**Kick-off memo: open skid diesel generator set**

Builders, farms and small workshops keep asking us for three-phase power where the grid is weak or absent. They want an open diesel generator set on a skid, which one person starts with a key. We expect to sell 400 a year. It is a mid-priced product: cost matters, but not more than lasting a season.

**Power and duty**
- 230/400 V, 50 Hz, four wires and earth.
- Peaks of 9 kVA at power factor 0.8; 6.5 kW all day.
- Up to 12 hours a day through a season, mostly unattended.

**Size and handling**
- No more than 1500 long, 750 wide and 1050 mm high, over everything that sticks out.
- No more than 350 kg, with its liquids.
- A truck lifts it from the side, with forks 600 mm over both and 90 mm of entry height.

**Place**
- Under a roof, in dust, at up to 40 °C, the usual reference for electrical machines.

**What it connects to**
- A 24 V battery with standard taper posts, beside the set.
- The customer's fuel tank (hoses of 7 mm bore), air cleaner (hose of 50 mm bore) and silencer, all standing apart.
- A five-core load cable of 4 mm² per core.

**Safety and service**
- Low oil pressure or overheating must stop the engine and take the load off.
- A 12 mm test finger must reach no moving or live part.
- Liquids and filters are looked after without removing a guard.

**Our means**
We build generator and pump sets. We and our regular suppliers cover machining, plate and sheet work, welding, presswork, painting, coil winding, casting, forging, plastics, rubber, plating and electronics. Complete engines and catalogue parts can be bought.

# The design

**What 9 kVA asks of the shaft**

Peaks of 9 kVA at 0.8 are 7.2 kW of output. Alternator losses and the cooling fan come on top, so I need an engine of about 9 kW. I choose a bought water-cooled four-cylinder diesel that gives 9 kW at 1500 rpm and 10 kW for short overloads. With it I can rate the alternator at 10 kVA, or 10 000 / (1.732 × 400) = 14.4 A. At that load the shaft carries 8 kW of output, 1.4 kW of alternator losses and about 0.2 kW for the fan. That is 9.6 kW, so 10 kVA is a standby rating. Without a time limit I expect 7.3 kW.

Speed is the first real choice. At 3000 rpm a two-pole alternator needs half the torque, and everything shrinks. But with a 75 mm stroke the mean piston speed is 2 × 0.075 × 50 = 7.5 m/s, against 3.75 m/s at 1500 rpm. For 12 hours a day I take the slow engine and four poles: two pole pairs × 25 turns a second give 50 Hz. The torque is 9000 / 157 = 57 N·m.

**One shaft line, one bearing at the tail**

A two-bearing alternator with a flexible coupling could come from any catalogue. If its second bracket and coupling take 150 mm and the rails grow with them, the set goes from 1320 to 1470 mm. That still fits, but uses nearly all the length, and each set must be shimmed into line on the skid. I bolt the alternator to the flywheel housing instead, on the standard SAE 5 pilot of 314.3 mm. Two spring-steel discs, each 1.5 mm thick, drive the rotor from an SAE 6.5 flywheel recess. The engine carries the rotor's front end and one 6306 bearing carries its tail. The disc screws are reached through the adapter's six air outlets, so these openings do two jobs.

Slip rings would be simpler than an exciter, but brushes wear and dislike dust. I use a brushless machine: an eight-pole exciter, six rotating diodes and four field coils.

The stator has a 150 mm bore, a core 130 mm long and 132 turns a phase. For 230 V the flux per pole is 230 / (4.44 × 50 × 132 × 0.96) = 8.2 mWb. Over a pole's share of the bore, 118 × 130 mm, that is a mean of 0.53 T, or 0.84 T at the peak. The teeth fill only 6.8 of every 13.1 mm, so they see 0.84 × 13.1 / 6.8 = 1.6 T, which ordinary laminations carry. Four strands of 0.9 mm wire make 2.54 mm², so the current density is 5.7 A/mm². To carry off 1.4 kW with a 20 K rise takes 1400 / (1.2 × 1005 × 20) = 0.058 m³/s of air. It enters through louvres at the tail and leaves through a perforated band at the drive end.

**What rides on rubber and what does not**

Engine and alternator form one stiff unit on four isolators. With the liquids, and the radiator hung on it as described below, I estimate 235 kg, or about 580 N on each if they share it equally.

The radiator could stand on the skid. Then the fan would rock inside a fixed shroud, and the gap there is only about 10 mm. I hang the radiator from the engine's front foot on two 6 mm plate arms, with rubber bobbins under it and a stay at its top, so fan and shroud move together. With about 20 kg of radiator, cradle and coolant and a 4 g jolt, the two arms carry 785 N. The radiator's middle lies 24 mm to one side of theirs, so the nearer arm takes 62 % of it, or 490 N. The narrowest place is 25 mm deep and 196 mm from the load: 490 × 196 / (6 × 25² / 6) = 154 MPa. That is about two thirds of the yield stress of S235. It covers one jolt, not fatigue: what the engine's constant shaking does to the weld at the root and to the two 4 mm inside corners close by has yet to be worked out.

The control box goes the other way. On top of the alternator it would reach about 905 mm, which is allowed, but relays and breaker would shake with the engine. I put it on two angle posts on the skid, beside the alternator. This costs width, and width is there to spend.

**The skid**

Two rails, 1300 mm long and 506 mm over both, carry two bent cross members. Two tube bearers lie beneath, only 22 and 51 mm from the cross members' middles, so the weight goes almost straight down and barely bends the rails. Shoes 40 mm high lift the bearers. The rails' undersides are then 115 mm up, and 679 mm is free between the end plates for forks. Everything is S235, sawn or laser-cut, and welded.

**Fingers, heat and stopping**

The fan guard's rings are 11 mm apart in 4 mm wire, which leaves 7 mm. The widest gap, at the corner between rings and hoops, is 9.5 mm. A wire cage with sheet covers encloses the belt and closes the guard's open middle. The guard's far half unbolts for a belt change.

Oil pressure and coolant temperature switches drop both the fuel solenoid and a 25 A contactor. Key, stop button and an opened door do the same. The switches are on the box's side, so the door stays locked in use. A four-pole 15 A breaker sits inside. To reset it one must open the door, which stops the set; I accept that to keep live parts behind a lock.

**Making 400 a year**

At this number sand patterns pay and dies for large castings do not. Flywheel housing, adapter, rear bracket and flywheel are cast iron, poured flange down or hollow side up, with 3 mm of stock on the turned faces. The rotor's fan is cast in aluminium. The stator frame is tube; foot and eye are welded on and it is stress-relieved before it is bored, so welding cannot pull the bore out of true.

Most sheet parts are laser-cut and bent. Louvres and screens are punched on a turret press. The radiator has drawn brass tanks, 45 flat tubes and folded copper fins, soldered together. Its shroud is vacuum-formed from 3 mm PP, which needs one cheap tool but must taper toward its mouth. Engine, starter, isolators, fan, belt, hoses and switchgear are bought.

**Order of assembly**

Weld and paint the skid, then fit the isolators. Build the alternator by itself; its rotor goes in from the drive end. Put housing, flywheel and starter on the engine, then the alternator, and screw the discs to the flywheel. Fit the cradle and lower the unit onto its isolators. Pulleys, belt, guard and fan follow, then radiator and hoses, then the control box, cables and fuel lines, and last the covers of the alternator's tail.

**Check against the brief**

- *9 kVA peaks:* not shown yet for 40 °C, despite the 10 kVA standby rating. For some minutes after a start the charger takes power too and I expect 7.6 kW, against 7.2. Those 0.4 kW are gone if hot air costs the engine 4 % of its 10 kW. I need its maker's derating; if it is more, the charger must be held back at peaks or the engine be larger. Then to be confirmed on a load bank.
- *6.5 kW all day:* expected, at 7.3 kW, but the same derating has to come off first; to be tested.
- *Voltage and frequency:* met by turns and poles; regulation to be tested.
- *12 hours a day for a season:* to be tested.
- *Size:* met at 1320 × 656 × 917 mm against 1500 × 750 × 1050, over radiator, door lock, bearer ends and filler cap.
- *350 kg:* met by estimate. Skid 55, engine 125, alternator 85, cooling 18, controls and cables 10 and liquids 7 make 300 kg. To be weighed.
- *Forks:* met for entry, with 679 mm between the end plates for the 600 asked, and 115 mm under the rails for the 90. If the battery's return lead passed under the plus lead, it would dip to 108 mm at its middle line, and forks that take the weight at 115 mm could press on it. So it bends round the plus lead between the rails, at about 175 mm. Nothing holds it up there, and it could still sag into the forks' way. That is a weak spot: before release it needs a clip, placed so that the clamp still reaches the battery.
- *40 °C:* to be tested. I expect the radiator's side plates to reach 86 to 95 °C, and the PP shroud bolted to them is good for 100. This is one of the thinnest margins in the set. The shroud's creep under its bolts at that heat must be worked out, or a plastic chosen that stands more. Sums are also missing for the radiator in such air, and for whether the rotor's fan moves its 0.058 m³/s.
- *Dust and roof:* to be tested. There are no brushes and the control box's door has a gasket, but the alternator is open (IP21) and draws dusty air past its windings. Either the louvres get a filter or a cleaning interval has to be set.
- *Connections:* met, with post clamps, two fuel couplers, a 50 mm air elbow, an exhaust flange and 6 mm² load terminals. The customer's fuel hoses need the couplers' mating halves. The load entry has a plug, which the installer replaces with a gland.
- *Key start, and stopping on low oil pressure or heat:* met in the circuit; to be tested.
- *Test finger:* met on the drawing for moving parts, at 9.5 mm, and for parts at 230/400 V; to be tried. Missed for the 24 V studs on starter, glow plugs and charger, and for the starter's copper strap, live while it cranks. All are bare and must be covered before release; the covers' shapes have to be worked out with the lugs and leads that they let out. The exhaust manifold is bare and hot, and the dipstick is drawn out right past it. Before release it needs a shield that keeps hands off; how hot the shield itself gets is to be tested. Only 21 mm lie between the manifold and the path of the dipstick's ring, so the shield's form and fixing have to be worked out together with room for the fingers. The model doesn't have this shield, the covers for the 24 V parts or the return lead's clip yet.
- *Service without removing guards:* met for filters, dipstick, drain and filler cap.
- *Mid price:* not costed.

design.py (build123d, millimetres) builds the pieces and their assembly, and ends with product, the parts list, where each made piece names the folder of its shop programs. Its other words: bodies: what moves as one, the first standing still; joins: how the copies of a body hold; joints: a tree, each at 0 in the pose drawn; stops: copies that meet at the end of a range; loops: pins that close a linkage; couples: gears, screws, belts and cables; followers: pushed along until they touch; springs: their two ends; order: each copy with the way it comes from, and how far; show: about six seconds of the product at work; yearly: how many are made in a year; spec: the ratings, loads, sizes and flows of such a product; drives: what moves each axis; tools: tool points with their payload; harnesses: wires and cables with their ends, holds and runs, cut to length; fills: oil, gas, sand, potting or vacuum in a vessel, not drawn. Part 1 of 9:

FILE: design.py
"""Open skid diesel generator set: 10 kVA, 230/400 V, 50 Hz at 1500 rpm, 24 V starting."""
import functools
import itertools
import math

from build123d import *


CUT = Mode.SUBTRACT
FORE, AFT, FAR, NEAR, UP, DOWN = (1, 0, 0), (-1, 0, 0), (0, 1, 0), (0, -1, 0), (0, 0, 1), (0, 0, -1)
WAY = {"x": FORE, "y": FAR, "z": UP}
PITCH = {3: 0.5, 4: 0.7, 5: 0.8, 6: 1, 8: 1.25, 10: 1.5, 12: 1.75, 16: 2}
CLEAR = {3: 3.4, 4: 4.5, 5: 5.5, 6: 6.6, 8: 9, 10: 11, 12: 13.5}
HEX = {4: (7, 2.8, 3.2), 5: (8, 3.5, 4.7), 6: (10, 4, 5.2), 8: (13, 5.3, 6.8), 10: (16, 6.4, 8.4), 12: (18, 7.5, 10.8)}  # flats, head, nut
NYLOC = {4: (7, 3.2, 5), 5: (8, 4.7, 6.2), 6: (10, 5.2, 7), 8: (13, 6.8, 9.2), 10: (16, 8.4, 11.4)}  # flats, hexagon, over the insert
CAP_HEAD = {5: 8.5, 6: 10, 8: 13, 10: 16}
PAN_HEAD = {4: (8, 3.1), 4.2: (8, 3.5), 5: (9.5, 3.7)}
WASHER = {5: (10, 5.3, 1), 6: (12, 6.4, 1.6), 8: (16, 8.4, 1.6)}  # outside, bore, thickness
SMALL_WASHER, SERRATED_WASHER = (15, 8.4, 1.6), (11, 6.4, 0.7)  # ISO 7092 8, and DIN 6798 A 6 pressed flat
SPRING_WASHER = {4: (9, 4.3, 1), 5: (9, 5.3, 0.9), 6: (10, 6.4, 1), 10: (16, 10.5, 1.5)}  # DIN 6796 4, and conical safety washers VS; drawn pressed flat
CLIP_W, CLIP_T, CLIP_GAP, CLIP_THREAD = 12, 2, 8, 12  # cushioned P-clips; the gap is from the screw's axis to the loop
CONDUIT_CLIP, CABLE_CLIP, LOOM_CLIP, BRANCH_CLIP, WIRE_CLIP = 20, 13, 9, 8, 4  # their bores
SHAFT_CIRCLIP, BORE_CIRCLIP = (28.6, 1.5), (42.5, 1.75)  # DIN 471 30 and DIN 472 40: groove, thickness
PRESS, CORE_PRESS, PLAY = 0.04, 0.08, 0.06
STOCK, DRAFT = 3, 1.5  # on castings

# Skid: x = 0 at the rails' rear end, y = 0 under the crankshaft
RAIL_L, RAIL_W, RAIL_H, RAIL_T, ANGLE_T = 1300, 100, 50, 6, 8
SKID_HALF, RAIL_TOP = 253, 165
BEARER_X, BEARER_W, BEARER_H, BEARER_T, BEARER_R, BEARER_END = (272, 1031), 50, 75, 4, 6, 307
SHOE_H, FRONT_SHOE_L = 40, 490
END_PLATE_T, END_PLATE_TOP, END_PLATE_X = 12, 149, (235, 1082)
CROSS_L, CROSS_BEND, REAR_CROSS_H, REAR_CROSS_X, FRONT_CROSS_X = 500, 6, 65, 250, 1082
MOUNT_D, MOUNT_H, MOUNT_STUD, FRONT_MOUNT_Y, REAR_MOUNT_Y = 65, 35, 28, 82, 105
POST_W, POST_T, POST_L = 40, 5, 476
COUPLER_PLATE_X, COUPLER_PLATE_W, COUPLER_PLATE_H, COUPLER_PLATE_T = 476, 216, 155, 8
COUPLER_X, COUPLER_Z, COUPLER_PLATE_Y = 54, 105, -250

# Engine: origin on the crank axis at the block's rear face
ENGINE_X, AXIS_Z = 676, 424
BORE, THROW, ROD_L, CYL_PITCH, CROWN = 72, 37.5, 127, 84, 43
CYL_X = [53 + CYL_PITCH * i for i in range(4)]
MAIN_X = [CYL_X[0] + CYL_PITCH * (i - 0.5) for i in range(5)]
FIRING = (0, 540, 180, 360)  # crank degrees to each cylinder's firing, order 1-3-4-2
MAIN_D, CRANKPIN_D, PIN_D, NOSE_D, CRANK_FLANGE_D = 48, 40, 20, 28, 80
REAR_SEAL_D, FRONT_SEAL_D, FRONT_SEAL_SHAFT, CAM_SEAL_D, SEAL_W, CRANK_SPIGOT, NOSE_KEY_W = 94, 47, 35, 38, 7, 36, 8
MAIN_W, ROD_W, ROD_SHELL_W, SHELL_T, MAIN_CAP_H, ROD_CAP_H, ROD_BOLT_Y, BUSH_D, PIN_L, PIN_CLIP = 16, 23.7, 20, 2, 30, 14, 27.5, 23, 60, (22, 18, 1.2)
MAIN_BOLTS = [(x, y) for x in MAIN_X for y in (-34, 34)]
OIL_FILTER, OIL_FILTER_D, OIL_FILTER_L, OIL_GALLERY, OIL_RISER, DIPSTICK = (130, 20), 68, 80, (47, 88), (5, 47), (MAIN_X[3], 88, 64)
DIPSTICK_TILT, DIPSTICK_L = 22, 220  # it draws out past the head and the exhaust manifold
OIL_PORTS, PICK_UP, RELIEF, RELIEF_SEAT, OIL_DRAINS = [(-42, 34), (42, 34)], (350, -60), (350, 60), -22, [(x, -57) for x in MAIN_X[1:4]]
OIL_PUMP_X, OIL_PUMP_R, OIL_ROTOR_W, OIL_ROTOR_D, OIL_DRIVE = (364, 380), 45, 8, 76, (40, 36)  # the drive's diameter and flats
OIL_PUMP_SCREWS, STRAINER, RELIEF_PISTON_L = [(-24, 41), (24, 41), (0, -40.5)], (200, 0, -180), 12
OIL_LOBES, OIL_LOBE_CIRCLE, OIL_LOBE_R, OIL_OFFSET = 10, 72, 8, 2.5  # 7 cm3 a turn
BLOCK_L, DECK, SKIRT_Z, SKIRT_Y, WALL_Y = 364, 208, -60, 93, 56
OIL_FEED, OIL_FEED_D = (SKIRT_Y - 7, OIL_FILTER[1] - (OIL_FILTER_D - 24) / 2), 5.5  # along the far wall, to the filter's rim
HEAD_GASKET_T, JOINT_T = 1.5, 1
BLOCK_TOP, CORE_PLUG_D, CORE_PLUGS = DECK - HEAD_GASKET_T, 28, [(x, 141) for x in CYL_X[:3]]
CLIP_BOSS_Y, NEAR_CLIPS = 68, [(MAIN_X[1], 128), (MAIN_X[2], 96)]
FAR_CLIPS, REAR_CLIP = [(MAIN_X[0], 110), (MAIN_X[2], 110), (MAIN_X[4], 165)], (22, 156)
WATER_HOLES = [(x + 20, 44) for x in CYL_X]  # from the block to the head
SPACER_Z, PAN_Z, PAN_FLANGE_T, PAN_SCREWS = -128, -188, 5, [(x, y) for x in (20, *MAIN_X[1:4], 338) for y in (-88, 88)]
HEAD_TOP, HEAD_NEAR, HEAD_FAR, HEAD_FLOOR, COVER_TOP = 309, -90, 70, 268, 354
HEAD_BOLTS = [(x, y) for x in (17, *MAIN_X[1:4], 341) for y in (-38, 38)]
CAM, CAM_BASE, CAM_NOSE, LIFT, CAM_D = (-48, 291), 14, 7, 6, 24
ROCKER, ROCKER_ARM, PAD_R, ROCKER_SHAFT_D = (-20, 321), 28, 8, 14
VALVE_X, VALVE_Y, VALVE_TIP, VALVE_L, STEM_D, RETAINER = 17, ROCKER[0] + ROCKER_ARM, ROCKER[1] - 2 * PAD_R, 96, 7, 8
EXHAUST_PEAK, INLET_PEAK, INJECTION_PEAK = 244, 476, 30  # crank degrees after firing
RING_Z = (36, 31, 25)  # ring grooves above the piston pin
PEDESTAL_X, PRECHAMBER_Y, PRECHAMBER_D, PRECHAMBER_H = [x - 28.5 for x in CYL_X], -41, 22, 8
PEDESTAL_Y, PEDESTAL_TOP, PEDESTAL_T, PEDESTAL_SCREW_Y, ROCKER_W = (-72, -6), 333, 9, (-65, -31), 14
GUIDE_D, GUIDE_Z, VALVE_SEAT_D, VALVE_SEAT_Z, THROAT_D = 12, (252, 282), 32, (212.1, 217), 25
FUEL_FEED, FUEL_RETURN, FUEL_GALLERY_Y, GALLERY_Z, FILLING_Z = (-76, 296), (-30, 296), -68, 263, 239
FUEL_STUB_L, RETURN_VALVE_L, RETURN_ROOM, RETURN_BALL_D, RETURN_SPRING = 14, 30, (11, 14), 7, (7.2, 6)
SPILL_Z, SPILL_SLANT, SPILL_W = 4, 25, 1.5  # the plunger's control grooves, from its tip
SLEEVE_OD, CONTROL_Z, RACK_Y, RACK_W, RACK_T = 22, (253, 270.5), -69, 8, 2.5  # control sleeves and rack
FLYWEIGHT_X, FORK_X, FORK_T, FORK_PIVOT_Y, GOVERNOR_SPRING, GOVERNOR_SPRING_L = (340, 355), 331.5, 3, -22, (337, -102, 301), 18.5
ECCENTRIC_D, ECCENTRIC_THROW, PUSH_ROD_L, PUSH_ROD_COLLAR, PUSH_SPRING_L, BELL_CRANK = 30, 1.5, 60, 32, 15.5, (6, -32)  # lift pump's drive
PORT_Z, PORT_D, INLET_PORT_X, GLOW_Z, INJECTOR_Z, EXHAUST_OUTLET = 246, 22, 28, 222, 232, (162, 150)
INLET, INLET_D, SLEEVE_Y, SLEEVE_D, SLEEVE_L, SLEEVE_WAIST, SLEEVE_SEAT = (200, 269), 50, -140, 64, 55, (10, 42), 24
SLEEVE_SCREW, SLEEVE_SCREW_Y = 6, -16  # a set screw from below
MANIFOLD_X, MANIFOLD_ROWS = [x + INLET_PORT_X for x in CYL_X], ((276, -121), (219, -106))  # screws: height, seat
COVER_SCREWS, OIL_CAP = [(x, y) for x in (30, *MAIN_X[1:4], 340) for y in (-85, 65)], (36, -50)
EXHAUST_PORTS, EXHAUST_EARS, EXHAUST_FLANGE_T = [(x - VALVE_X, PORT_Z) for x in CYL_X], [(0, -23), (0, 23)], 10
EXHAUST_BOLTS = [(x + u, z + v) for x, z in EXHAUST_PORTS for u, v in EXHAUST_EARS]
PUMP, TENSIONER, CHARGER, FAN = (-86, 166), (22, 116), (165, 130), (-24, 206)
BELT_PITCH, BELT_LINE, BELT_BACK, BELT_TOOTH_D, BELT_TOOTH_H, SPROCKET_TEETH = 8, 0.7, 2.2, 5, 3.4, 20  # HTD 848-8M
SPROCKET_R, CAM_SPROCKET_R = (n * SPROCKET_TEETH * BELT_PITCH / math.tau - BELT_LINE for n in (1, 2))
TENSIONER_R, TENSIONER_BORE, TENSIONER_THROW, CAM_SPIGOT, PUMP_SHAFT_D, PUMP_BEARING_D = 26, 25, 4, (18, 15), 12, 26
TIMING_X, SPROCKET_X, CAM_HUB_X, TIMING_SEAM, TIMING_FRONT, TIMING_WALL = (387, 407), (384, 410), 399, 382, 416, 3
TIMING_SCREWS, TENSIONER_SCREW = [(-30, 85), (-66, 46), (-66, 218), (30, 168)], (TENSIONER[0], TENSIONER[1] + TENSIONER_THROW)
TIMING_WHEELS = [((0, 0), SPROCKET_R), (TENSIONER, -TENSIONER_R - BELT_BACK), (CAM, CAM_SPROCKET_R), (PUMP, SPROCKET_R)]
TIMING_CASE = [((0, 0), 48.5), (OIL_PORTS[1], 13), (TENSIONER, 32), (CAM, 59), (PUMP, 34), ((-58, 50), 20)]
VEE_X, CRANK_PULLEY_R, FAN_PULLEY_R, CHARGER_PULLEY_R = 436, 56, 45, 28
VEE_WHEELS = [((0, 0), CRANK_PULLEY_R), (CHARGER, CHARGER_PULLEY_R), (FAN, FAN_PULLEY_R)]
VEE_GROOVE, CRANK_RIM_W = (-9, 2), 22
CHARGER_PIVOT, CHARGER_EAR, CHARGER_ANCHOR, PIVOT_X, EAR_T, ADJUSTER_X = (110, 84), (172, 215), (50, 232), (314, BLOCK_L), 10, (406, 410)
CHARGER_STUD, CHARGER_STUD_X, CHARGER_SWING = (0, 28), (274, 286), (-12, 24)  # it swings in until the belt lifts off
NOSE_X, NOSE_KEY_L = (412, 440), 22
FOOT_X, FOOT_T, FOOT_HALF = 370, 8, 97
FOOT_BOLTS = [(y, z) for y in (-80, 80) for z in (-39, 8)]
FILTER, FILTER_D, FILTER_L, DRAIN = (87, -153, -50), 76, 116, (308, -106, -196)
FILTER_INLET, FILTER_OUTLET, FUEL_VALVE, FUEL_VALVE_L, FUEL_VALVE_LIFT = (-53, -16, 41), (4, -22, 75), (36, -22, 44), 30, 4
LIFT_PUMP, LIFT_PUMP_TILT, BREATHER, BREATHER_WAY = (12, -132, 318), 30, (-57, -134, 342), (1, 1, 0)
LIFT_PUMP_IN, LIFT_PUMP_OUT, DIAPHRAGM_Z, PUMP_VALVES, BREATHER_PORT = (-36, 37.5, -26), (-31, -18, 14), (-6.5, -5.5), [(0, -12), (0, 12)], (-62, 334)
BREATHER_OUT, BREATHER_IN = (-51, -128, 301), (60, -108, 244)
PUMP_INLET, PUMP_FACE, PUMP_FLANGE_T = (404, -152, 140), 354, 10
PUMP_SEAT, PUMP_CHAMBER_D, PUMP_LAND, PUMP_SCREW_X = PUMP_FACE - JOINT_T, 66, 6.5, BLOCK_L - 6.5
PUMP_SCREWS = [(-39, 162), (-127, 197), (-122, 136)]
THERMOSTAT, THERMOSTAT_WAY, THERMOSTAT_NECK = (338, 95, 362), (0.5, -0.83, 0.25), 112
THERMOSTAT_SEAM, THERMOSTAT_D, THERMOSTAT_FLANGE_T, THERMOSTAT_EARS = 306, 35, 6, [(-28, 0), (28, 0)]
GOVERNOR_Y, EYE_Y, EYE_SCREW, STAY_SCREW, STRAP_SCREW = -127, -149, (403, 306), (421, 304), (380, 253)
SPEED_LEVER, EYE_T, EYE_THREAD, RATING_T = (335, -110, 314), 6, 22, 1
FAR_EYE, FAR_EYE_HOLES, FAR_EYE_RISE, FAR_EYE_R, FAR_EYE_BORE = (CYL_X[0] + 19, 88, 288), [(-14, 0), (14, 0)], 60, 19, 20  # on the head
FAR_EYE_BOLTS = [(FAR_EYE[0] + x, FAR_EYE[2] + z) for x, z in FAR_EYE_HOLES]
LEVER_SWING, LEVER_TONGUE, LEVER_BOSS_H, LEVER_TOP, SPEED_STOP_Y, SPEED_STOP_Z = 30, (10, 4), 16, 34, -119, 335  # the tongue's reach and radius
LEVER_SPRING, LEVER_SPRING_FREE, LEVER_SPRING_FITTED, LEVER_FLATS = (16, 8.2, 0.6), 1.05, 0.75, 6.2  # DIN 2093 B 16, 380 N
ELBOW_T, ELBOW_R, ELBOW_ANGLE, ELBOW_LEGS = 3, 75, 50, (42, 20)
OIL_SWITCH, HEAT_SWITCH_Z, HEAT_SWITCH_ANGLE = (53, WALL_Y, OIL_GALLERY[1] + 2), 240, 45

# Flywheel, housing and starter
HOUSING_L, HOUSING_R, HOUSING_WALL, HOUSING_NECK, HOUSING_SPIGOT = 131, 178, 10, -101, 100
SIDE_PAD_Y, SIDE_PAD_FRONT, SIDE_PAD_Z, SIDE_PAD_BOLTS = -184, -27, (-20, 36), [(-88, -7), (-37, -7)]
LUG_ANGLES, LUG_HOLE_X, LUG_HOLE_DEPTH, TAPPED_DEPTH = (204, -24), (-90, -36), 18, 20
RATING_AT, RATING_HOLES, RIVET_D, RIVET_L = (-63, 23), [(-27, 0), (27, 0)], 3, 6
SAE_PILOT, SAE_CIRCLE = 314.3, 333.4  # SAE 5 housing
DISC_D, DISC_CIRCLE, DISC_DEPTH, DISC_T = 215.9, 200, 30.2, 1.5  # SAE 6.5 flywheel
HOUSING_BOLTS = [(s * y, z) for y, z in ((72, -42), (72, 22), (36, 104)) for s in (-1, 1)]
FLYWHEEL_X, FLYWHEEL_R, FLYWHEEL_HOLLOW, FLYWHEEL_WEB, CRANK_CIRCLE = (-109, -22), 120, 82, 16, 58
MODULE, RING_TEETH, PINION_TEETH, RING_X, RING_SEAT = 2.5, 100, 11, (-36, -24), 226
RING_SHRINK = 0.3  # 226 H6/u6, put on at 220 C; it slips at 1500 N m or more
STARTER_R, STARTER_ANGLE, STARTER_EAR, STARTER_PILOT, PINION_THROW = 139.5, 158, 52, 60, 14
STARTER_L, SOLENOID_TAB, SOLENOID_STUD_X, GLOW_STUD = 174, (10, 12), (129, 140), (12, 20)
STARTER_EAR_ANGLE, STARTER_POCKET, SOLENOID, SOLENOID_STUDS = 232, 44, (-6, 73), [(-9, 9), (7, -11)]

# Alternator: origin on the axis at the housing's face
ALT_X = ENGINE_X - HOUSING_L
FLANGE_T, BARREL_R, BARREL_X, COLLAR_X, NECK_R, NECK_X = 15, 145, -122, -129, 140, -200
FAN_ROOM_R, BAFFLE_X, BAFFLE_EYE_R, OUTLET_X, OUTLET_W = 136, (-116, -110), 90, (-107, -22), 116
MESH_HOLE, MESH_PITCH, MESH_STEP, MESH_COLUMNS, MESH_ROWS, SCREEN_T = 7, 10, 4, 10, 43, 1
SCREEN_X, SCREEN_W, SCREEN_ARC = (BARREL_X - FLANGE_T) / 2, -BARREL_X - FLANGE_T - 1, 179.6
FRAME_X, FRAME_R, FRAME_BORE, FRAME_SPIGOT, FRAME_SPIGOT_L, STATOR_BORE, AIR_GAP = (-338, -160), 125, 238, 249, 42, 150, 0.6
CORE_R, YOKE_R, CORE_RIBS, CORE_RIB_W, CORE_LEAD_IN = 120, 114, 12, 8, (240.4, 4)  # air passes between the ribs, behind the yoke
CORE_X, SLOTS, WINDING_END = (-295, -165), 36, 36
SLOT_MOUTH, SLOT_FLOOR, SLOT_R = (STATOR_BORE / 2 + 2, 3.3), (93.5, 4.75), 1.5  # radius and half width at each end; the floor's corners
LINER_T, LINER_CUFF, WEDGE_T, WRAP_T = 0.25, 3, 1, 0.5  # class H insulation
POLE_W, SHOE_W, SHOE_R, SHOE_CROWN_R, ROTOR_HUB = 44, 84, 56, 68, 72  # the crown opens the gap to 1.9 at the shoe's tips
COIL_FOOT, COIL_BUILD, COIL_GAP, HUB_LINER_W, COIL_SPACER_H = 30, 19.5, 5, 9.5, 24  # the gap lies between neighbouring field coils
DAMPER_R, DAMPER_ANGLES, DAMPER_D, DAMPER_T, COIL_PIN_D, COIL_PIN_Y, COIL_PIN_L = 69, (-21, -7, 7, 21), 5, 2, 6, 14, 170
TIE_R, TIE_COUNT, TIE_L, TIE_END, RELIEF_R, RELIEF_W = 130, 6, 220, -144, 123, 16
SCALLOP_AXIS_R, SCALLOP_R, SCALLOP_END = 158, 25, -150  # cast round each tie rod's relief
BRACKET_X, BRACKET_FLOOR, BRACKET_END, BRACKET_R, BRACKET_MOUTH_R = -350, -430, -459, 97, 113
WINDOW_X, WINDOW_W, WINDOW_ANGLES = (-382, -358), 80, (135, 225, 315)  # for air, and to reach the rectifier
BEARING_X, BEARING_BORE, BEARING_D, BEARING_W, END_FLOAT = -447, 30, 72, 19, 3  # 6306
WAVE_WASHER, WAVES, WAVE_FREE, WAVE_PRELOAD = (71, 61, 0.6), 4, 5, 0.3  # outside, bore, thickness; 96 N/mm, so 190 N as fitted
O_RING_X, O_RING_CORD, O_RING_GROOVE = BEARING_X + 8, 2.5, (76, 3.4)
STATOR_LEAD_R, STATOR_LEAD_ANGLE, STATOR_GROMMET, GROMMET_L = 110, 45, (20, 11), 8  # a grommet's hole and bore
FIELD_LEAD_X, FIELD_LEAD_ANGLE, FIELD_GROMMET = -364, 22.5, (10, 4.5)
EXCITER_X, EXCITER_D, EXCITER_BORE, EXCITER_POLES, EXCITER_SLOTS = (-410, -385), 170, 106, 8, 12
EXCITER_POLE_W, EXCITER_COIL_Z, EXCITER_MOUTH, EXCITER_FLOOR, EXCITER_SLOT_START, EXCITER_END = 16, (57.6, 72), (49, 7), (30, 2.3), 15, 14
MAGNET_W, MAGNET_T, EXCITER_KEY, CARRIER_KEYWAY_Z, CORE_SCREW = 6, 2, (12, 8, 45), 17.5, 6
CARRIER_X, CARRIER_D, CARRIER_HUB_D, CARRIER_LEAD_R, CARRIER_LEAD_D, DIODE_R, DIODE_D, DIODE_PLATE_T = (-346, -338), 132, 55, 60, 5, 40, 12.75, 4
PLATE_ANGLES, DIODE_ANGLES, DIODE_SCREW_ANGLES, VARISTOR_ANGLE, FIELD_LUG_ANGLES = (45, 225), (-50, 0, 50), (-25, 25), 135, (20, 250)
SEAT_D, CORE_SEAT_D, EXCITER_SEAT_D, SHAFT_D, UNDERCUT = 45, 50, 40, 56, (2, 0.3)
HUB_CIRCLE, HUB_D, HUB_FLANGE_D, HUB_FLANGE_T, HUB_SPIGOT, CLAMP_RING_T = 80, 66, 104, 18, 58, 4
ROTOR_FAN_X, ROTOR_FAN_R, ROTOR_FAN_T, HUB_FACE = (-121, -74), 128, 6, DISC_DEPTH - 2 * DISC_T
KEY_W, KEY_H, KEY_L, KEY_X, KEYWAY_RISE = 14, 9, 100, (-56, -230), 3.8
TAIL_X, TAIL_HALF, TAIL_Z, TAIL_SEAM, TAIL_T, TAIL_PLATE_T = (-470, BRACKET_X), 143, (-159, 178), -139, 1.5, 3
ALT_FOOT_Z, ALT_FOOT_T, ALT_EYE_T = RAIL_TOP + REAR_CROSS_H + MOUNT_H - AXIS_Z, 5, 8
LOOM_GLAND, SIDE_GLANDS = (-100, 152), [(-378, -134), (-425, -134)]
TAIL_CLIPS, RIM_CLIP_ANGLE = [(-397, 50), (-441, 20)], 128  # the screws of the loom's and the output cable's clips
TERMINAL_BOARD, REGULATOR, REGULATOR_HOLES = (0, 150), (-403, 125), [(x, y) for x in (-39, 39) for y in (-24, 24)]
TERMINAL_BOARD_SIZE, TERMINAL_BOARD_T, BARRIER_T, BARRIER_H, STUD_PITCH, STUD_WELL, STUD_WELL_DEPTH = (132, 34), 14, 3, 25, 24, (14, 8.2), 10
TERMINAL_STUDS, TERMINAL_BOARD_HOLES = [(STUD_PITCH * (i - 1.5), 0) for i in range(4)], [(-58, 0), (58, 0)]
REGULATOR_SIZE, BOARD_T, BOARD_HOLE = (90, 60), 1.6, 4.3
LOUVRE, LOUVRE_Y, LOUVRE_Z, LOUVRE_PITCH, LOUVRE_ROWS = (100, 12, 6), 60, -120, 20, 12  # long, wide, high
PANEL_FLANGE, PANEL_NOTCH = 20, (TAIL_HALF - 3, TAIL_Z[1] - 17)
TAIL_TAB, TAIL_TAB_Z, TAIL_SCREW_Y, LID_SCREW_Z, TAPPING_HOLE = (22, 30), (-100, 100), 130, 170, 3.2  # a tab's reach and width
PANEL_SCREWS = [(s * TAIL_SCREW_Y, z) for s in (-1, 1) for z in TAIL_TAB_Z]  # all are driven from the rear or the far side, clear of the control box
LID_REAR_SCREWS, LID_SIDE_SCREWS = [(s * TAIL_SCREW_Y, LID_SCREW_Z) for s in (-1, 1)], [(x, LID_SCREW_Z) for x in (-440, -370)]
LOUVRE_X = TAIL_X[0] - TAIL_T - 1

# Radiator: origin in the middle of the core
RADIATOR_X = 1284
TUBES, TUBE_W, TUBE_T, FIN_H, FIN_PITCH, FIN_T, CORE_HALF_H = 45, 50, 2, 8, 4, 0.1, 189
CORE_HALF_W = (TUBES * (TUBE_T + FIN_H) + FIN_H) / 2
TANK_L, TANK_W, TANK_H, TOP_TANK_H, TANK_T, TANK_R, TANK_END_R = 486, 62, 56, 61, 1, 12, 24
BEAD_PITCH, HEADER_H, HEADER_FLARE, SOLDER_GAP = 78, 10, 10, 0.1
TANK_Z = CORE_HALF_H + TANK_T
TUBE_L, TUBE_WALL, TUBE_R, FIN_WALLS = 2 * TANK_Z + 6, 0.2, 0.9, 2 * CORE_HALF_H // FIN_PITCH
NECK_D, HOSE_D, NECK_Z, TOP_NECK_Y, BOTTOM_NECK_Y = 28, 36, 28, -163, 205
CHAFE_D, CHAFE_L = 42, 36
NECK_L, NECK_SPIGOT, FILLER_SPIGOT, FILLER_D, FILLER_RIM_D, FILLER_H, FILLER_RIM_T, OVERFLOW_Z = 34, 26, 34, 52, 60, 24, 5.5, 11
BAYONET_R, BAYONET_W, BAYONET_GAP, BAYONET_STOP_H, BAYONET_LIFT, SAFETY_STOP_H = 29.2, 6, 16, 2, 3, 1.2
CAP_SHUT, CAP_TURN, TRACK_START, RAMP_ARC, SAFETY_STOP = 90, 120, 80, (100, 155), 180  # degrees round the neck
TANK_DRAIN, DRAIN_SPIGOT, DRAIN_L = (-39, 33), 13, 8
SIDE_HALF, SIDE_EDGE, SIDE_T, SIDE_L, DUCT_SCREW_Z = 30, 246, 1.5, 2 * CORE_HALF_H, (-165, 0, 165)
SHROUD_T, SHROUD_R, SHROUD_DEPTH, SHROUD_SCREW_Y, SHROUD_SCREW_Z = 3, 178, 68, 239, (-163, -74, -3, 76)
OVERFLOW_D, OVERFLOW_T, OVERFLOW_R, OVERFLOW_ANGLE, OVERFLOW_LEGS = 6, 1, 20, 3, (20, 140)
CAP_SEAT, CAP_SEAL_T, CAP_LUG, SEAL_BEAD = 1.6, 2, (10, 3), (50, 0.5)  # a lug's width and thickness; the bead's diameter and height
BUFFER, BUFFER_L, LUG_T = (-255, 160), 22, 3
STAY_D, STAY_T, STAY_HOLE, STAY_FLAT, STAY_LEG, STAY_BEND, STAY_RISE = 12, 1.5, 10, 17, 41, 18, 18
BOBBIN_Y, BOBBIN_H, SADDLE_T, ARM_T, CRADLE_T = 140, 30, 4, 6, 4
BOBBIN_THREAD, SADDLE_STUD_L = 12, 10
ARM_ROOT_L, ARM_ROOT_Z = 40, (-26, 22)
SADDLE_H = 20  # long enough to lie on the brake's die
CRADLE_Z = FAN[1] - TANK_Z - TANK_H - SADDLE_T - BOBBIN_H
SPINDLE_X, FAN_BEARING_X, FAN_X, FAN_R, FAN_BLADES, FAN_CIRCLE = 410, (424, 454), 500, 165, 7, 60  # the belt passes between the blades and the shroud
FAN_BEARING_BORE, FAN_BEARING_D, FAN_BEARING_W, SPINDLE_THREAD, SPINDLE_FLATS, FAN_HUB_D, FAN_FLANGE_D, FAN_FLANGE_T = 17, 40, 12, 22, 27, 54, 76, 12  # 6203
FAN_HUB_X, SPACER_L = FAN_BEARING_X[0] - 4, FAN_BEARING_X[1] - FAN_BEARING_X[0] - FAN_BEARING_W
GUARD_X, GUARD_R, WIRE_D, SPOKE_D, SPOKES, WELD_SET_DOWN = 466, 183, 4, 5, 6, 0.2
HOOP_X, GUARD_RINGS = [475 + 11 * i for i in range(4)], [173 - 11 * i for i in range(11)]
SPOKE_LIFT, SPOKE_START, SPOKE_BEND, SPOKE_REACH = (WIRE_D + SPOKE_D) / 2 - WELD_SET_DOWN, GUARD_RINGS[-1] - 5, 10, 57
GUARD_SPLIT, GUARD_BOLT_X, GUARD_BOLT_R, GUARD_LUG_W = 60, 492, 198, 24  # the far half comes off to change the belt
CAGE_BACK_X, CAGE_BACK_T, CAGE_BACK_SCREWS = 421, 2, [(-62, 66), (45, 78), (-70, 124)]
STRAP_T, STRAP_FAR_Y, FAR_STRAP_SCREW = 3, 2 * FAN[0] - GOVERNOR_Y, (STRAP_SCREW[0], 283)
CAGE_X, CAGE_Y = [GUARD_X - 2 * SPOKE_LIFT - 10 * i for i in range(4)], STRAP_T + SPOKE_D / 2 + SPOKE_LIFT - FOOT_HALF  # the belt's cage
CAGE_FACE = CAGE_X[0] + WIRE_D / 2
CAGE = [((0, 0), 70), (CHARGER, 48), ((CAGE_Y + 65, FAN[1]), 65), ((CAGE_Y + 45, 0), 45)]
CAGE_NUT_D, CAGE_NUT_L = 12, 15  # welded on for the front cover
CAGE_BAR_L, CAGE_BAR_Z, CAGE_FRONT_T, CAGE_BOLT = 35, (17, 110), 1.5, (448, -54)

# Control box: origin in the middle of its back
BOX_X, BOX_Y, BOX_Z, BOX_HALF, BOX_DEPTH, BOX_T, BOX_R = 204, -217, 491, 150, 104, 1.5, 8
BOX_SEAM, DOOR_Y, DOOR_DEPTH, LIP_HALF, LIP_CORNER, GASKET_T = -130, -126, 16, 137, 19, 4
RIM_CORNER_T = 2 * BOX_T  # as thick as a lip and its bend
GASKET_EDGES = (LIP_HALF + 6, 6), (LIP_HALF - 3.5, 2)  # half its width and its corner, outside and inside
HINGE, HINGE_Z, HINGE_PIN_D, LOCK_X, LOCK_HOLE = (-155, -108), (-100, 100), 5, 121, 16.3
LOCK_CAM_R, LOCK_CAM_L, LOCK_RAMP = 10, 14, (8, 2.4)
BOX_SCREW_X, BOX_SCREW_Z = 128, 110
BOX_SCREWS = [(x, z) for x in (-BOX_SCREW_X, BOX_SCREW_X) for z in (-BOX_SCREW_Z, BOX_SCREW_Z)]
POST_X = BOX_HALF + 0.5
POST_HOLE_X, POST_HOLE_Z = POST_X - BOX_SCREW_X, [BOX_Z - RAIL_TOP + z for z in (-BOX_SCREW_Z, BOX_SCREW_Z)]
STANDOFF_L, PLATE_T = 10, 2
PLATE_Y = -BOX_T - STANDOFF_L - PLATE_T
DIN_X, DIN_Z, DIN_L, DIN_H, POLE = 20, (62, -58), 230, 7.5, 18
CONTACTOR_X, BREAKER_X, FUSE_X, MODULE_X = 102, 48, 3, -42
CONTACTOR_W, CONTACTOR_PITCH = 2 * POLE, 8.5
DOOR_SWITCH, DOOR_SWITCH_SIZE, DOOR_SWITCH_FOOT_T, DOOR_SWITCH_HOLES = (5, -86), (20, 30, 40), 2, [(-17, 0), (17, 0)]  # on the floor
DOOR_SWITCH_SCREWS = [(DOOR_SWITCH[0] + x, DOOR_SWITCH[1] + y) for x, y in DOOR_SWITCH_HOLES]
DOOR_PLUNGER_D, DOOR_PLUNGER_Z, DOOR_PLUNGER_TRAVEL, DOOR_STUD_L = 7, 30, 5, 20
RELAY_W, END_STOP_W, TERMINAL_PITCH, BRIDGE_PIN = 28, 5, 8.2, (4, 2, 12)
RELAY_X = [-72 + RELAY_W * i for i in range(3)]
TERMINAL_X = [2.5 + TERMINAL_PITCH * i for i in range(16)]  # feed 1 to 3, engine loom 3 to 10, load 11 to 14, two earths
BREAKER_H, FUSE_H, MODULE_H, RELAY_H, TERMINAL_H, METER_L, SWITCH_L = 86, 80, 88, 72, 46, 34, 42
BOX_EARTHS, DOOR_EARTH, TAIL_EARTHS, SKID_EARTH, LUG_PALM = [(-112, -32), (126, -28)], (-95, -95), [(-98, 114), (108, 164)], (340, 50), 1
GLAND_X, GLAND_Y, GLAND_HOLE, FEED_GLAND_HOLE, CABLE_D = (-46, 52, 103), -61, 25.3, 16.3, 13
LOAD_ENTRY = (78, -24)
PANEL_Y, LOAD_Z, METER_Z, KEY_Z, STOP_Z, DEVICE_HOLE = -62, 110, 55, -10, -65, 22.5  # controls on the left side

# All sizes run with the skid's own axes, x toward the radiator; the set stands with its radiator toward -y
SKID = Rot(Z=-90)
ENGINE = SKID * Pos(ENGINE_X, 0, AXIS_Z)
ALTERNATOR = SKID * Pos(ALT_X, 0, AXIS_Z)
RADIATOR = SKID * Pos(RADIATOR_X, FAN[0], AXIS_Z + FAN[1])
BOX = SKID * Pos(BOX_X, BOX_Y, BOX_Z)


# Sketches and features. A sketch's (u, v) are (y, z) across x, (x, z) across y and (x, y) across z.

def polar(r, angle):
    return r * math.cos(math.radians(angle)), r * math.sin(math.radians(angle))


def ring_of(circle, count, start=0):
    return [polar(circle / 2, start + 360 * i / count) for i in range(count)]


def about(middle, size):
    return middle - size / 2, middle + size / 2


def aim(point, way):
    """A place whose z axis points along way."""
    return Plane(origin=point, z_dir=way).location


def spot(frame, *point):
    """A point of a module, in the product's axes."""
    return tuple(round(v, 6) for v in (frame * Pos(*point)).position)


def heading(way):
    """A direction of the skid, in the product's axes."""
    return spot(SKID, *way)


def outline(*corners):
    """A polygon; a corner's third number is its radius, or its chamfer if negative."""
    with BuildSketch() as s:
        Polygon(*[c[:2] for c in corners], align=None)
        for u, v, size in [c for c in corners if len(c) > 2]:
            (fillet if size > 0 else chamfer)(s.vertices().sort_by_distance((u, v, 0))[0], abs(size))
    return s.sketch


def sector(inner, outer, start, end):
    with BuildSketch() as s:
        with BuildLine():
            arcs = [CenterArc((0, 0), r, start, end - start) for r in (inner, outer)]
            for u in (0, 1):
                Line(arcs[0] @ u, arcs[1] @ u)
        make_face()
    return s.sketch


def both_sides(*half):
    """A polygon that is symmetric about u = 0."""
    return outline(*half, *[(-c[0], *c[1:]) for c in reversed(half)])


def circles(d, places=((0, 0),), bore=0):
    with BuildSketch() as s:
        with Locations(*places):
            Circle(d / 2)
            if bore:
                Circle(bore / 2, mode=CUT)
    return s.sketch


def rects(w, h, r=0, places=((0, 0),)):
    with BuildSketch() as s:
        with Locations(*places):
            RectangleRounded(w, h, r) if r else Rectangle(w, h)
    return s.sketch


def hexagons(flats, places=((0, 0),)):
    with BuildSketch() as s:
        with Locations(*places):
            RegularPolygon(flats / 2, 6, major_radius=False)
    return s.sketch


def slots(length, width, places=((0, 0),)):
    with BuildSketch() as s:
        with Locations(*places):
            SlotOverall(length, width)
    return s.sketch


def around(sketch, count, start=0):
    with BuildSketch() as s:
        with PolarLocations(0, count, start):
            add(sketch)
    return s.sketch


def folded(path, t, r):
    """The section of a bent sheet: t thick to the left of path, r inside each bend."""
    points = [Vector(*p) for p in path]
    lefts = [Vector(0, 0, 1).cross((b - a).normalized()) for a, b in zip(points, points[1:])]
    one, other = [], []
    for p, a, b in zip(points, [lefts[0], *lefts], [*lefts, lefts[-1]]):
        q, turn = p + (a + b) * (t / (1 + a.dot(b))), a.cross(b).Z
        radii = ((), ()) if abs(turn) < 1e-6 else ((r + t,), (r,)) if turn > 0 else ((r,), (r + t,))
        one.append((p.X, p.Y, *radii[0]))
        other.append((q.X, q.Y, *radii[1]))
    return outline(*one, *reversed(other))


def strands(wheels, grow=0):
    """The straight runs (start, end) of a belt round wheels [(centre, radius)], listed anticlockwise; one of negative radius presses on its back."""
    rims = [(Vector(*c), r + grow) for c, r in wheels]
    pairs = list(zip(rims, rims[1:] + rims[:1]))
    outs = [(b - a).normalized().rotate(Axis.Z, -math.degrees(math.acos((ra - rb) / (b - a).length))) for (a, ra), (b, rb) in pairs]
    return [(a + n * ra, b + n * rb) for ((a, ra), (b, rb)), n in zip(pairs, outs)]


def wrap(wheels, grow=0):
    """The outline drawn tight round such wheels."""
    straights = strands(wheels, grow)
    with BuildSketch() as s:
        with BuildLine():
            for (start, end), (following, _) in zip(straights, straights[1:] + straights[:1]):
                Line(start, end)
                TangentArc(end, following, tangent=end - start)
        make_face()
    return s.sketch


def gear(teeth, shift=0, backlash=0.25):
    """Involute teeth of 20 degrees with rounded roots, the first on +u."""
    pitch, angle = MODULE * teeth / 2, math.radians(20)
    base, root, tip = pitch * math.cos(angle), pitch - (1.25 - shift) * MODULE, pitch + (1 + shift) * MODULE
    thick = MODULE * (math.pi / 2 + 2 * shift * math.tan(angle)) - backlash

    def half(r):
        roll = math.acos(min(base / r, 1))
        return math.degrees(thick / (2 * pitch) + math.tan(angle) - angle - math.tan(roll) + roll)

    step = 360 / teeth
    fall, rise = ([polar(r, a + s * half(r)) for r in (root, (root + tip) / 2, tip)] for a, s in ((0, 1), (step, -1)))
    gap = Wire([Edge.make_three_point_arc(*fall[::-1]), Edge.make_line(fall[0], rise[0]), Edge.make_three_point_arc(*rise)])
    gap = gap.fillet_2d(0.3 * MODULE, gap.vertices().sort_by_distance((0, 0, 0))[:2])
    tooth = [Edge.make_line(polar(tip, -half(tip)), fall[2]), *gap.edges()]
    return Face(Wire([edge.rotate(Axis.Z, step * i) for i in range(teeth) for edge in tooth]))


def pad(sketch, axis, span, mode=Mode.ADD, draft=0):
    start = {"x": Plane.YZ.offset(span[0]), "y": Plane.XZ.offset(-span[0]), "z": Plane.XY.offset(span[0])}[axis]
    extrude(start * sketch, amount=span[1] - span[0], dir=WAY[axis], taper=draft, mode=mode)


def block(x, y, z, r=0, axis="z", mode=Mode.ADD):
    """A box between limits, its edges along axis rounded by r."""
    u, v, span = {"x": (y, z, x), "y": (x, z, y), "z": (x, y, z)}[axis]
    pad(rects(abs(u[1] - u[0]), abs(v[1] - v[0]), r, [(sum(u) / 2, sum(v) / 2)]), axis, span, mode)


def boss(d, axis, span, places=((0, 0),)):
    pad(circles(d, places), axis, span)


def drill(d, axis, span, places=((0, 0),)):
    pad(circles(d, places), axis, span, CUT)


def bar(d, a, b, mode=Mode.ADD):
    way = Vector(b) - Vector(a)
    extrude(Plane(origin=a, z_dir=way) * circles(d), amount=way.length, dir=way.normalized(), mode=mode)


def passage(d, *corners, mode=Mode.ADD):
    """Drillings from corner to corner; each runs a little past the next."""
    for i, (a, b) in enumerate(itertools.pairwise(Vector(c) for c in corners)):
        past = (b - a).normalized() * 0.3 * d
        bar(d - 0.2 * (i % 2), a - past * (i > 0), b + past * (i < len(corners) - 2), mode)


def turned(*profile, at=(0, 0, 0), way=FORE, mode=Mode.ADD):
    """Revolves corners (along, radius[, corner radius]) about the line through at."""
    side = Vector(way).cross(Vector(FAR if abs(Vector(way).normalized().Z) > 0.9 else DOWN))
    revolve(Plane(origin=at, x_dir=way, z_dir=side) * outline(*profile), Axis(at, way), mode=mode)


def stepped(start, *steps, at=(0, 0, 0), way=FORE, mode=Mode.ADD):
    """A shaft from start through steps (diameter, end)."""
    corners, along = [(start, 0)], start
    for d, end in steps:
        corners += [(along, d / 2), (end, d / 2)]
        along = end
    turned(*corners, (along, 0), at=at, way=way, mode=mode)


def groove(span, inner, outer):
    """An annular cut about x, between two diameters."""
    pad(circles(outer, bore=inner), "x", span, CUT)


def keyway(d, width, span):
    block(span, about(0, width), (0, d / 2 + KEYWAY_RISE), mode=CUT)


def repeat(shape, places, mode=Mode.ADD):
    add([place * shape for place in places], mode=mode)


def spun(count, start=0):
    return [Rot(X=start + 360 * i / count) for i in range(count)]


def hose(d, bore, radius, *corners):
    """A formed hose: straight runs joined by bends of one radius."""
    points = [Vector(c) for c in corners]
    with BuildLine() as path:
        start = points[0]
        for a, b, c in zip(points, points[1:], points[2:]):
            into, out = (b - a).normalized(), (c - b).normalized()
            setback = radius * math.tan(math.radians(into.get_angle(out) / 2))
            Line(start, b - into * setback)
            start = TangentArc(b - into * setback, b + out * setback, tangent=into) @ 1
        Line(start, points[-1])
    sweep(Plane(origin=points[0], z_dir=points[1] - points[0]) * circles(d, bore=bore), path.wire())


def vee(r, low, high):
    """Corners (x, radius) of an XPZ belt or groove, from low to high about the pitch radius r."""
    flank = [(4.25 + h * math.tan(math.radians(18)), r + h) for h in (low, high)]
    return [(VEE_X + w, h) for w, h in flank] + [(VEE_X - w, h) for w, h in reversed(flank)]


STARTER = polar(STARTER_R, STARTER_ANGLE)
DIPSTICK_WAY, PEDESTAL_SCREWS = (0, *polar(1, 90 - DIPSTICK_TILT)), [(x, y) for x in PEDESTAL_X for y in PEDESTAL_SCREW_Y]
THERMOSTAT_SCREWS = [(THERMOSTAT[0] + x, THERMOSTAT[1] + y) for x, y in THERMOSTAT_EARS]
STARTER_EARS = ring_of(2 * STARTER_EAR, 2, STARTER_EAR_ANGLE)
STARTER_BOLTS, STARTER_BOLT_DEPTH = [(STARTER[0] + y, STARTER[1] + z) for y, z in STARTER_EARS], 18
SAE_BOLTS, DISC_BOLTS = ring_of(SAE_CIRCLE, 8, 22.5), ring_of(DISC_CIRCLE, 6)
CRANK_BOLTS, HUB_BOLTS, FAN_BOLTS = ring_of(CRANK_CIRCLE, 6), ring_of(HUB_CIRCLE, 6), ring_of(FAN_CIRCLE, 4, 45)
TIE_RODS = ring_of(2 * TIE_R, TIE_COUNT)
DIODE_SEATS, DIODE_PLATE_HOLES = ([polar(DIODE_R, a) for a in angles] for angles in (DIODE_ANGLES, DIODE_SCREW_ANGLES))
DIODES, DIODE_SCREWS = ([polar(DIODE_R, side + a) for side in PLATE_ANGLES for a in angles] for angles in (DIODE_ANGLES, DIODE_SCREW_ANGLES))
CARRIER_LEADS, STATOR_LEADS = [polar(CARRIER_LEAD_R, a) for a in FIELD_LUG_ANGLES], polar(STATOR_LEAD_R, STATOR_LEAD_ANGLE)
DAMPER_BARS = [place for a in DAMPER_ANGLES for place in ring_of(2 * DAMPER_R, 4, a)]
COIL_PINS = [tuple(Vector(s * COIL_PIN_Y, SHOE_R + COIL_PIN_D / 2).rotate(Axis.Z, 90 * i))[:2] for i in range(4) for s in (-1, 1)]
RATING_RIVETS = [(RATING_AT[0] + x, RATING_AT[1] + z) for x, z in RATING_HOLES]
SCREEN_SCREWS = [Rot(X=a - 90) * Pos(SCREEN_X + s * MESH_PITCH * (MESH_COLUMNS - 1) / 2, 0, BARREL_R + SCREEN_T) for a in (60, 120, 240, 300) for s in (-1, 1)]
RIM_CLIP = Rot(X=RIM_CLIP_ANGLE - 90) * Pos(-FLANGE_T / 2, 0, HOUSING_R)
TUBE_Y = [(i - (TUBES - 1) / 2) * (TUBE_T + FIN_H) for i in range(TUBES)]
FIN_Y = [(i - TUBES / 2) * (TUBE_T + FIN_H) for i in range(TUBES + 1)]


# Standard parts

@functools.cache
def make_hex_bolt(d, length):
    with BuildPart() as p:
        pad(hexagons(HEX[d][0]), "z", (0, HEX[d][1]))
        boss(d, "z", (-length, 0))
    return p.part


@functools.cache
def make_cap_screw(d, length):
    with BuildPart() as p:
        turned((-length, 0), (-length, d / 2), (0, d / 2), (0, CAP_HEAD[d] / 2), (d, CAP_HEAD[d] / 2, -0.5), (d, 0), way=UP)
        pad(hexagons(0.8 * d), "z", (0.45 * d, d), CUT)
    return p.part


def make_set_screw(d, length):
    """The origin is in the middle of its top face."""
    with BuildPart() as p:
        turned((-length, 0), (-length, d / 2, -0.1 * d), (0, d / 2), (0, 0), way=UP)
        pad(hexagons(d / 2), "z", (-0.4 * d, 0), CUT)
    return p.part


@functools.cache
def make_pan_screw(d, length):
    head, high = PAN_HEAD[d]
    with BuildPart() as p:
        turned((-length, 0), (-length, d / 2), (0, d / 2), (0, head / 2), (high, head / 2, 1.7), (high, 0), way=UP)
        pad(around(rects(d / 2, 0.9, places=[(d / 4, 0)]), 4), "z", (high / 2, high), CUT)
    return p.part


@functools.cache
def make_nut(d):
    with BuildPart() as p:
        pad(hexagons(HEX[d][0]), "z", (0, HEX[d][2]))
        drill(d, "z", (0, HEX[d][2]))
    return p.part


@functools.cache
def make_nyloc(d):
    flats, body, high = NYLOC[d]
    with BuildPart() as p:
        pad(hexagons(flats), "z", (0, body))
        turned((body, 0), (body, 0.47 * flats), (high, 0.47 * flats, 0.1 * flats), (high, 0), way=UP)
        drill(d, "z", (0, high))
    return p.part


@functools.cache
def make_ring(d, bore, length):
    """Washers, standoffs and other plain sleeves."""
    with BuildPart() as p:
        pad(circles(d, bore=bore), "z", (0, length))
    return p.part


def make_washer(d):
    return make_ring(*WASHER[d])


@functools.cache
def make_bearing_ring(seat, race, width):
    """A ball bearing's inner or outer ring, rounded at its seat."""
    with BuildPart() as p:
        turned((0, race / 2), (0, seat / 2, 0.6), (width, seat / 2, 0.6), (width, race / 2), way=UP)
    return p.part


def make_circlip(seat, free, t):
    """Between its groove's and its free diameter, with an eye at each end."""
    eyes = [polar(free / 2, a) for a in (-14, 14)]
    with BuildPart() as p:
        pad(sector(*sorted((seat / 2, free / 2)), 12, 348), "z", (0, t))
        boss(5, "z", (0, t), eyes)
        drill(2, "z", (0, t), eyes)
    return p.part


def make_o_ring(bore, cord):
    with BuildPart() as p:
        Torus((bore + cord) / 2, cord / 2)
    return p.part

def make_wave_washer():
    """Presses the rotor bearing's outer ring forward, so that its balls never skid; drawn nearly as fitted."""
    d, bore, t = WAVE_WASHER
    rise = END_FLOAT + WAVE_PRELOAD - t
    rims = [Spline([(*polar(r, a), rise * math.sin(math.radians(WAVES * a / 2)) ** 2) for a in range(0, 360, 15)], periodic=True) for r in (bore / 2, d / 2)]
    with BuildPart() as p:
        add(Solid.extrude(Face.make_surface_from_curves(*[rim.edge() for rim in rims]), (0, 0, t)))
    return p.part


def make_drive_rivet():
    with BuildPart() as p:
        turned((-RIVET_L, 0), (-RIVET_L, RIVET_D / 2, -0.4), (0, RIVET_D / 2), (0, 2.6), (2, 2.6, 1.8), (2, 0), way=UP)
    return p.part


@functools.cache
def make_lock_nut(d, flats):
    with BuildPart() as p:
        pad(hexagons(flats), "z", (0, 5))
        drill(d, "z", (0, 5))
    return p.part


@functools.cache
def make_key(w, h, length):
    with BuildPart() as p:
        pad(slots(length, w), "z", about(0, h))
    return p.part


def make_tie_rod():
    with BuildPart() as p:
        boss(8, "z", (-TIE_L, 0))
    return p.part


def make_gland(thread, flats, bore):
    with BuildPart() as p:
        turned((-9, 0), (-9, thread / 2), (8, thread / 2), (8, flats / 2 - 0.5), (23, flats / 2 - 0.5, 4), (23, 0), way=UP)
        pad(hexagons(flats), "z", (0, 5))
        pad(hexagons(flats), "z", (8, 18))
        drill(bore, "z", (-9, 23))
    return p.part


def make_blanking_plug():
    with BuildPart() as p:
        turned((-9, 0), (-9, 12.5), (0, 12.5), (0, 15), (3, 15, 1.5), (3, 0), way=UP)
        block(about(0, 18), about(0, 2), (1, 3), mode=CUT)
    return p.part


def make_grommet(d, bore):
    with BuildPart() as p:
        turned((-GROMMET_L, bore / 2, 1), (-GROMMET_L, d / 2, -1), (0, d / 2), (0, d / 2 + 2), (2, d / 2 + 2, 1), (2, bore / 2, 1), way=UP)
    return p.part


def clip_loop(d):
    """The middle of a P-clip's loop."""
    return CLIP_GAP + CLIP_T + d / 2, CLIP_T + d / 2


def make_p_clip(d):
    """The origin is under its screw; the loom passes along x."""
    (y, z), span = clip_loop(d), about(0, CLIP_W)
    with BuildPart() as p:
        boss(d + 2 * CLIP_T, "x", span, [(y, z)])
        pad(both_sides((CLIP_W / 2, y), (CLIP_W / 2, -CLIP_W / 2, 5)), "z", (0, CLIP_T))
        drill(d, "x", span, [(y, z)])
        drill(CLEAR[5], "z", (0, CLIP_T))
    return p.part


@functools.cache
def make_hose_clip(d):
    with BuildPart() as p:
        boss(d + 1.6, "z", about(0, 10))
        block(about(0, 14), (d / 2, d / 2 + 8), about(0, 10), 2, "x")
        pad(hexagons(7, [(d / 2 + 4.5, 0)]), "x", (7, 13))
        drill(d, "z", about(0, 10))
    return p.part


# Skid

def make_near_rail():
    # Without the rolled section's root radii
    half = RAIL_W / 2
    with BuildPart() as p:
        pad(both_sides((half, 0), (half, -RAIL_H), (half - RAIL_T, -RAIL_H), (half - RAIL_T, -RAIL_T)), "x", (0, RAIL_L))
    return p.part


def make_far_rail():
    # Without the rolled section's root radius
    with BuildPart() as p:
        pad(outline((0, 0), (RAIL_W, 0), (RAIL_W, -ANGLE_T), (ANGLE_T, -ANGLE_T), (ANGLE_T, -RAIL_H), (0, -RAIL_H)), "x", (0, RAIL_L))
        drill(CLEAR[6], "z", (-ANGLE_T, 0), [SKID_EARTH])
    return p.part


def cross_member(h, mount_y):
    """A channel bent from plate."""
    half = RAIL_W / 2
    with BuildPart() as p:
        pad(folded([(half, -h), (half, 0), (-half, 0), (-half, -h)], RAIL_T, CROSS_BEND), "y", about(0, CROSS_L))
        drill(CLEAR[10], "z", (-RAIL_T, 0), [(0, -mount_y), (0, mount_y)])
    return p.part


def make_front_cross_member():
    return cross_member(RAIL_H, FRONT_MOUNT_Y)


def make_rear_cross_member():
    return cross_member(REAR_CROSS_H, REAR_MOUNT_Y)


def box_tube(h, length):
    with BuildPart() as p:
        pad(rects(BEARER_W, h, BEARER_R), "y", (0, length))
        pad(rects(BEARER_W - 2 * BEARER_T, h - 2 * BEARER_T, BEARER_R - BEARER_T), "y", (0, length), CUT)
    return p.part


def make_bearer():
    return box_tube(BEARER_H, SKID_HALF + BEARER_END)


def make_rear_shoe():
    return box_tube(SHOE_H, SKID_HALF + BEARER_END - BEARER_T)


def make_front_shoe():
    return box_tube(SHOE_H, FRONT_SHOE_L - BEARER_T)


def make_shoe_cap():
    with BuildPart() as p:
        pad(rects(BEARER_W, SHOE_H, BEARER_R), "y", (0, BEARER_T))
    return p.part


def end_plate(top, bottom, high):
    with BuildPart() as p:
        pad(both_sides((top / 2, 0), (top / 2, -35, 30), (bottom / 2, -high, 12)), "y", (-END_PLATE_T, 0))
    return p.part


def make_front_end_plate():
    return end_plate(176, 116, 106)


def make_rear_end_plate():
    return end_plate(160, 128, 128)


def post(side):
    """An angle round a rear corner of the control box; the origin is in its inside corner."""
    leg = POST_W - POST_T
    corners = [(POST_T, POST_T), (-leg, POST_T), (-leg, 0), (0, 0), (0, -leg), (POST_T, -leg)]
    with BuildPart() as p:
        pad(outline(*[(side * x, y) for x, y in corners]), "z", (0, POST_L))
        drill(CLEAR[6], "y", (0, POST_T), [(-side * POST_HOLE_X, z) for z in POST_HOLE_Z])
    return p.part


def make_front_post():
    return post(1)


def make_rear_post():
    return post(-1)


def make_coupler_plate():
    with BuildPart() as p:
        pad(both_sides((COUPLER_PLATE_W / 2, 0), (COUPLER_PLATE_W / 2, COUPLER_PLATE_H, 20)), "y", (0, COUPLER_PLATE_T))
        drill(16.5, "y", (0, COUPLER_PLATE_T), [(-COUPLER_X, COUPLER_Z), (COUPLER_X, COUPLER_Z)])
    return p.part
